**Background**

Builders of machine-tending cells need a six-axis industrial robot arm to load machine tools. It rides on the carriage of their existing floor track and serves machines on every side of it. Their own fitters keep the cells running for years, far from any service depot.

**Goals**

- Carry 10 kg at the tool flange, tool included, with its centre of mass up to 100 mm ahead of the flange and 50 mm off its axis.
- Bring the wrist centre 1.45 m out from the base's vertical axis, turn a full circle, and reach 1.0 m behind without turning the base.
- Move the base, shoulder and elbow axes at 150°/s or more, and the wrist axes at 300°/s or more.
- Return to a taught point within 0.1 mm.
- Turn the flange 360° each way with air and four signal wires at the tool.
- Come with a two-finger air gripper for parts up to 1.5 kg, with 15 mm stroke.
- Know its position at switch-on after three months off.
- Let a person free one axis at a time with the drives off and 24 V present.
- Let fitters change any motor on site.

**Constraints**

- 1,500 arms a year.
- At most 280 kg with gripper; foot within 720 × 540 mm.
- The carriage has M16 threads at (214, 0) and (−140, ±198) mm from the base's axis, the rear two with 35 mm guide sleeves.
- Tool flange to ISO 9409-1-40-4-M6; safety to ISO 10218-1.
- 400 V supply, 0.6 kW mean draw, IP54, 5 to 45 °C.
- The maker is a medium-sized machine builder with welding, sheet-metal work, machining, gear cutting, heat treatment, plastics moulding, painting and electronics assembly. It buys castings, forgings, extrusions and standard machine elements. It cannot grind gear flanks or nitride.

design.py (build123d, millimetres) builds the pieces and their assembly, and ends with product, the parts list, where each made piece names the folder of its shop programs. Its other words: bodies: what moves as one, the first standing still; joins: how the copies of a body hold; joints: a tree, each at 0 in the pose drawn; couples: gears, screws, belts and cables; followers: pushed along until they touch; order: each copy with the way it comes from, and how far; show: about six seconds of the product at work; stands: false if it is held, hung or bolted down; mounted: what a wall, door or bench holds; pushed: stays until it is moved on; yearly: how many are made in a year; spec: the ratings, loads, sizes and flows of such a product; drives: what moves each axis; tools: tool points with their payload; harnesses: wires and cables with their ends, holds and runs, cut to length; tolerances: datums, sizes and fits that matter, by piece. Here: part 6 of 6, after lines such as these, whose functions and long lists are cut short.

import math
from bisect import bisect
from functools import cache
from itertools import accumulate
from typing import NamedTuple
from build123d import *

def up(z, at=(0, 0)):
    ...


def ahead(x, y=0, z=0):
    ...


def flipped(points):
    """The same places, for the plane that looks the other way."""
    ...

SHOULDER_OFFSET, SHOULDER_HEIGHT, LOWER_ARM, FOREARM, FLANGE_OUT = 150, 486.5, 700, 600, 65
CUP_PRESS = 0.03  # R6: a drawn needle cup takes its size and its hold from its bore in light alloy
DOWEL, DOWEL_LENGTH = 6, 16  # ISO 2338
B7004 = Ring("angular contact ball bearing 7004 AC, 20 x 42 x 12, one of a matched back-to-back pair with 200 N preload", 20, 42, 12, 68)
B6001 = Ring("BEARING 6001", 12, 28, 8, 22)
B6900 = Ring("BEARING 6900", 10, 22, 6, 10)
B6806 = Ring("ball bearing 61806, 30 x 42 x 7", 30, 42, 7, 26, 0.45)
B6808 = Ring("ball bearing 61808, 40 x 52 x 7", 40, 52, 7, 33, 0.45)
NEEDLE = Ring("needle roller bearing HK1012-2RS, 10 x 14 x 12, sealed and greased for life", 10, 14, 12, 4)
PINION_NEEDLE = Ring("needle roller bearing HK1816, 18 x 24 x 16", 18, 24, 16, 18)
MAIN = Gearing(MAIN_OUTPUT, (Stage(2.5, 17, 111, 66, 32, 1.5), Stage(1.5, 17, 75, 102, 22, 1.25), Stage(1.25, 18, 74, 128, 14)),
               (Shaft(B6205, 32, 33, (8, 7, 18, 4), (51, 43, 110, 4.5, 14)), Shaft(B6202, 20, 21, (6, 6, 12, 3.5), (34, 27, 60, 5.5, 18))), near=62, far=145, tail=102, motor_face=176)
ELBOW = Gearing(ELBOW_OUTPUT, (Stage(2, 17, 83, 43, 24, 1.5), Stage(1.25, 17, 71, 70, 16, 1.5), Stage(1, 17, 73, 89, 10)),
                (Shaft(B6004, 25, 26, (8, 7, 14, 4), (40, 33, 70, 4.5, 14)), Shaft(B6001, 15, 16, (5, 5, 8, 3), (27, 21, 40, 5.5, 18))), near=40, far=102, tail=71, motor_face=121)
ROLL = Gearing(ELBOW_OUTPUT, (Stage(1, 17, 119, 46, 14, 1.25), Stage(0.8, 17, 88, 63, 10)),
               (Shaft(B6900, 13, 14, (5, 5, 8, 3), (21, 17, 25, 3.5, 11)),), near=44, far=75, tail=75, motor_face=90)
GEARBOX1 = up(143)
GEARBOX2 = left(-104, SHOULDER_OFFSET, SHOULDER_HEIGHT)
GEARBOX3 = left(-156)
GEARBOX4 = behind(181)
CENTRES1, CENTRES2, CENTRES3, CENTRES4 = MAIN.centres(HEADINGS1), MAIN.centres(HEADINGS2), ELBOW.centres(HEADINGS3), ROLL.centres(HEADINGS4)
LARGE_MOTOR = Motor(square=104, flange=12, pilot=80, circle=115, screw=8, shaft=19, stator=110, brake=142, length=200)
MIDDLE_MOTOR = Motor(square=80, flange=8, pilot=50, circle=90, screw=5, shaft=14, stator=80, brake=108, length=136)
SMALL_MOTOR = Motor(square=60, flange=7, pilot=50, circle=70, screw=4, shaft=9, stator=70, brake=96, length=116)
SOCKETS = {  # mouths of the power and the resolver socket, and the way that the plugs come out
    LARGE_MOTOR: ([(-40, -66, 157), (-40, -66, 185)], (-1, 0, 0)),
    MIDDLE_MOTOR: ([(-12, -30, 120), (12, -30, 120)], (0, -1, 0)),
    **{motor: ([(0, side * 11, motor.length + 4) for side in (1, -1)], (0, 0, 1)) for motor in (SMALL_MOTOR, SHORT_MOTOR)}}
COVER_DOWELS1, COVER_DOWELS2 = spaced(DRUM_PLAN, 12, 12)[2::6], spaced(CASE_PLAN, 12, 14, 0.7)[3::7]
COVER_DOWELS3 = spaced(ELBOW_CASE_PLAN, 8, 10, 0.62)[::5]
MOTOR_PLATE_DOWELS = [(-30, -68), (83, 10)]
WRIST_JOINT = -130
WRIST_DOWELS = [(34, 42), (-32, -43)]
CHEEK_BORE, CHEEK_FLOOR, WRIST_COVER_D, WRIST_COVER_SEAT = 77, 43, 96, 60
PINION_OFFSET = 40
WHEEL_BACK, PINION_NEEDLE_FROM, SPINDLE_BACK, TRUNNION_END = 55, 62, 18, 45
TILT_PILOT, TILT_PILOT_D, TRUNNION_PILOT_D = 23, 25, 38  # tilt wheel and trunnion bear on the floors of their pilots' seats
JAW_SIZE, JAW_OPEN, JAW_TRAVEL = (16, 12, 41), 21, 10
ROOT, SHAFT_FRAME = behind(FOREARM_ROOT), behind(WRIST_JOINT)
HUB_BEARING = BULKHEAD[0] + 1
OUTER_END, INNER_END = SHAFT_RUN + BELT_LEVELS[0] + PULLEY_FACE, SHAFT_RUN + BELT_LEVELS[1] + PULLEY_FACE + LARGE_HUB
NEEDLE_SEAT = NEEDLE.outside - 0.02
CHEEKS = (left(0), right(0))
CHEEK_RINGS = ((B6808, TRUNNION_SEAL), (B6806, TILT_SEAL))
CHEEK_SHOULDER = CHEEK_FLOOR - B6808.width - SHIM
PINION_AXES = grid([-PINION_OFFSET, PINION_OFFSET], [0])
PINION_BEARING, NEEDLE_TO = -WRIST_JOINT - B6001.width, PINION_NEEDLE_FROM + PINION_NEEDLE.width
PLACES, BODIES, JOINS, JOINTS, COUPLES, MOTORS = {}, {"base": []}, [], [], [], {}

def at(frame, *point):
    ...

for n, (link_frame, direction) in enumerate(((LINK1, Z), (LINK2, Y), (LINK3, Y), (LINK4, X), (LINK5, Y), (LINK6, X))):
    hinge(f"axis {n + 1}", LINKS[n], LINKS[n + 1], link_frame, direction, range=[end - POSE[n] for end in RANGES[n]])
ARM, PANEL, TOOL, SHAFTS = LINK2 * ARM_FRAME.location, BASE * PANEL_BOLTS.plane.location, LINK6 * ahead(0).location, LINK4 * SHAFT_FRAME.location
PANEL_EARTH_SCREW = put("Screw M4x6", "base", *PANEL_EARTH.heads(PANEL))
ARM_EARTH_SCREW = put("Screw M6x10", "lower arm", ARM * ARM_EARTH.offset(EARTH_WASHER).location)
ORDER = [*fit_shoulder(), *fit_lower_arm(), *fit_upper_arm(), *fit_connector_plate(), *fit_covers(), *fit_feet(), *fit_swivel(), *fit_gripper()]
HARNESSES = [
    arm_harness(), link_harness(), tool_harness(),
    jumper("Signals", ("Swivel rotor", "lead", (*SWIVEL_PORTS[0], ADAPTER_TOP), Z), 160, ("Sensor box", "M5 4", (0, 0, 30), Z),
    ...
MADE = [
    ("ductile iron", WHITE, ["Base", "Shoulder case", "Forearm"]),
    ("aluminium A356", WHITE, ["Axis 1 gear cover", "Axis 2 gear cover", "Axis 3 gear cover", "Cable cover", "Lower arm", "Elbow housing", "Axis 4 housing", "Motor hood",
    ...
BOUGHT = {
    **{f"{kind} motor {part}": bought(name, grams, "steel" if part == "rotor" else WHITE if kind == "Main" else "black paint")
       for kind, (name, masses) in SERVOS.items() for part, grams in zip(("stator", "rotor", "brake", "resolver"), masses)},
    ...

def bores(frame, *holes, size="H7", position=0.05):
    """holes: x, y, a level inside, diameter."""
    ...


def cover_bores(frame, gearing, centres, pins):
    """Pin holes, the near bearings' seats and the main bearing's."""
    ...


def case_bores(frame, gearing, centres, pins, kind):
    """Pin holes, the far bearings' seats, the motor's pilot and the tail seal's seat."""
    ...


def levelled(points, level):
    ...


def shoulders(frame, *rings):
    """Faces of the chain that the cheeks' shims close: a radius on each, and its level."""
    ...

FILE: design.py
FITS = {
    "Shoulder case": [*case_bores(GEARBOX1, MAIN, CENTRES1, levelled(COVER_DOWELS1, MAIN.near + 4), LARGE_MOTOR),
                      *case_bores(GEARBOX2, MAIN, CENTRES2, levelled(COVER_DOWELS2, MAIN.near + 4), LARGE_MOTOR)],
    "Elbow housing": case_bores(GEARBOX3, ELBOW, CENTRES3, levelled(COVER_DOWELS3, ELBOW.near + 4), MIDDLE_MOTOR),
    "Motor plate": case_bores(up(-ROLL.far), ROLL, CENTRES4, levelled(MOTOR_PLATE_DOWELS, ROLL.far + 4), SMALL_MOTOR),
    "Axis 1 gear cover": cover_bores(Plane.XY, MAIN, CENTRES1, levelled(COVER_DOWELS1, MAIN.near - 4)),
    "Axis 2 gear cover": cover_bores(Plane.XY, MAIN, CENTRES2, levelled(COVER_DOWELS2, MAIN.near - 4)),
    "Axis 3 gear cover": cover_bores(Plane.XY, ELBOW, CENTRES3, levelled(COVER_DOWELS3, ELBOW.near - 4)),
    "Axis 4 housing": cover_bores(GEARBOX4, ROLL, CENTRES4, levelled(MOTOR_PLATE_DOWELS, ROLL.far - 4)),
    "Forearm": bores(SHAFT_FRAME, *((*p, 4, DOWEL) for p in flipped(WRIST_DOWELS)), (0, 0, HUB_BEARING + 4, B6806.outside)),
    "Wrist housing": [*bores(SHAFT_FRAME, *((*p, -4, DOWEL) for p in flipped(WRIST_DOWELS)), (0, 0, -4, B6900.outside), *((*p, -4, B6001.outside) for p in PINION_AXES)),
                      *bores(SHAFT_FRAME, *((*p, WRIST_JOINT + NEEDLE_TO - 4, PINION_NEEDLE.outside - CUP_PRESS) for p in PINION_AXES), size=[-0.007, 0.006]),  # 24 R6
                      *(seat for cheek, (ring, _) in zip(CHEEKS, CHEEK_RINGS)
                        for seat in (*bores(cheek, (0, 0, CHEEK_FLOOR - 4, ring.outside)), *shoulders(cheek, (ring.outside / 2 - 1, CHEEK_SHOULDER))))],
    "Tilt body": [*bores(Plane.XY, (0, 0, TILT_PILOT + 1, TILT_PILOT_D), (0, 0, -TILT_PILOT - 1, TRUNNION_PILOT_D)), *bores(ahead(0), (0, 0, SPINDLE_BACK + 4, B7004.outside)),
                  *shoulders(Plane.XY, (0, TILT_PILOT), (B6808.bore / 2 - 3, -TILT_PILOT))],
    "Trunnion": shoulders(Plane.XY, (B6808.bore / 2 - 3, TILT_PILOT), (B6808.bore / 2 + 1, CHEEK_FLOOR)),
    "Tilt bevel wheel": shoulders(up(-PINION_OFFSET), (0, TILT_PILOT), (B6806.bore / 2 + 1, CHEEK_FLOOR)),
    "Outer shaft": bores(Plane.XY, (0, 0, OUTER_END - 4, NEEDLE_SEAT), size=[-0.003, 0.015]),  # 14 N7
    "Inner shaft": [{"at": (0, NEEDLE.bore / 2, OUTER_END - 4), "size": "h6", "ra": 0.4}],
    "Bevel pinion": [{"at": (0, PINION_NEEDLE.bore / 2, NEEDLE_TO - 4), "size": "h6", "ra": 0.4}]}
TOLERANCES = {piece: {"general": "ISO 2768-mK", "features": features} for piece, features in FITS.items()}
# N m rated and peak, degrees a second. The drives limit axes 5 and 6; their brakes give 32 and 13 N m, which belts and bevel gears bear.
RATINGS = [(600, 1200, 180), (600, 1200, 180), (195, 400, 185), (43, 90, 385), (22, 32, 400), (7, 10, 460)]
ANCHORS = [f"Screw M16x70-{n}" for n in (1, 2, 3)]  # they go into the carriage

product = {
    "name": "Six-axis industrial robot arm, 10 kg, 1.45 m",
    "yearly": 1500,
    "pieces": {**{name: {"folder": name.lower().replace(" ", "_"), "material": material, "finish": finish} for material, finish, names in MADE for name in names}, **BOUGHT},
    "bodies": BODIES,
    "joins": JOINS,
    "joints": JOINTS,
    "couples": COUPLES,
    "followers": [{"joint": "buffer", "between": ["Buffer plate-1", "Axis 1 gear cover-1"], "pushed": True}],
    "drives": [*({"joint": f"axis {n}", "by": [MOTORS[n]["stator"], MOTORS[n]["rotor"]], "rated": rated, "peak": peak, "speed": speed, "brake": True,
                  **({"with": f"axis {n - 1}"} if n > 4 else {})} for n, (rated, peak, speed) in enumerate(RATINGS, 1)),  # motor 6 turns with axis 4 too
               *({"joint": f"jaw {n}", "by": ["Gripper body-1", f"Gripper jaw-{n}"], "rated": 100, "peak": 120, "speed": 100} for n in (1, 2))],  # one piston moves both
    "tools": [{"on": "Tool flange-1", "at": at(TOOL, 0, 0, FLANGE_OUT), "payload_kg": 10}],
    "harnesses": HARNESSES,
    "tolerances": TOLERANCES,
    "order": ORDER,
    "show": [
        {"move": {"jaw 1": JAW_TRAVEL, "jaw 2": JAW_TRAVEL}, "seconds": 0.4},
        {"move": {"axis 2": -80, "axis 3": 55, "axis 4": 48, "axis 5": -10}, "seconds": 1.4},
        {"move": {"axis 1": -110, "axis 5": -70, "axis 6": 90}, "seconds": 1.3},
        {"move": {"axis 1": -185, "axis 2": -35, "axis 3": 60, "axis 4": 70, "axis 5": -10, "axis 6": 0}, "seconds": 1.3},
        {"move": {"jaw 1": 0, "jaw 2": 0}, "seconds": 0.4},
        {"move": {f"axis {n}": 0 for n in range(1, 7)}, "seconds": 1.8}],
    "stands": False,
    "mounted": ["Base-1", *ANCHORS],
    "spec": {"grams": 252000, "volts": 400, "watts": 600, "ip": 54, "celsius": [5, 45], "mates": [["Tool flange-1", "PCD 40"]]},
}
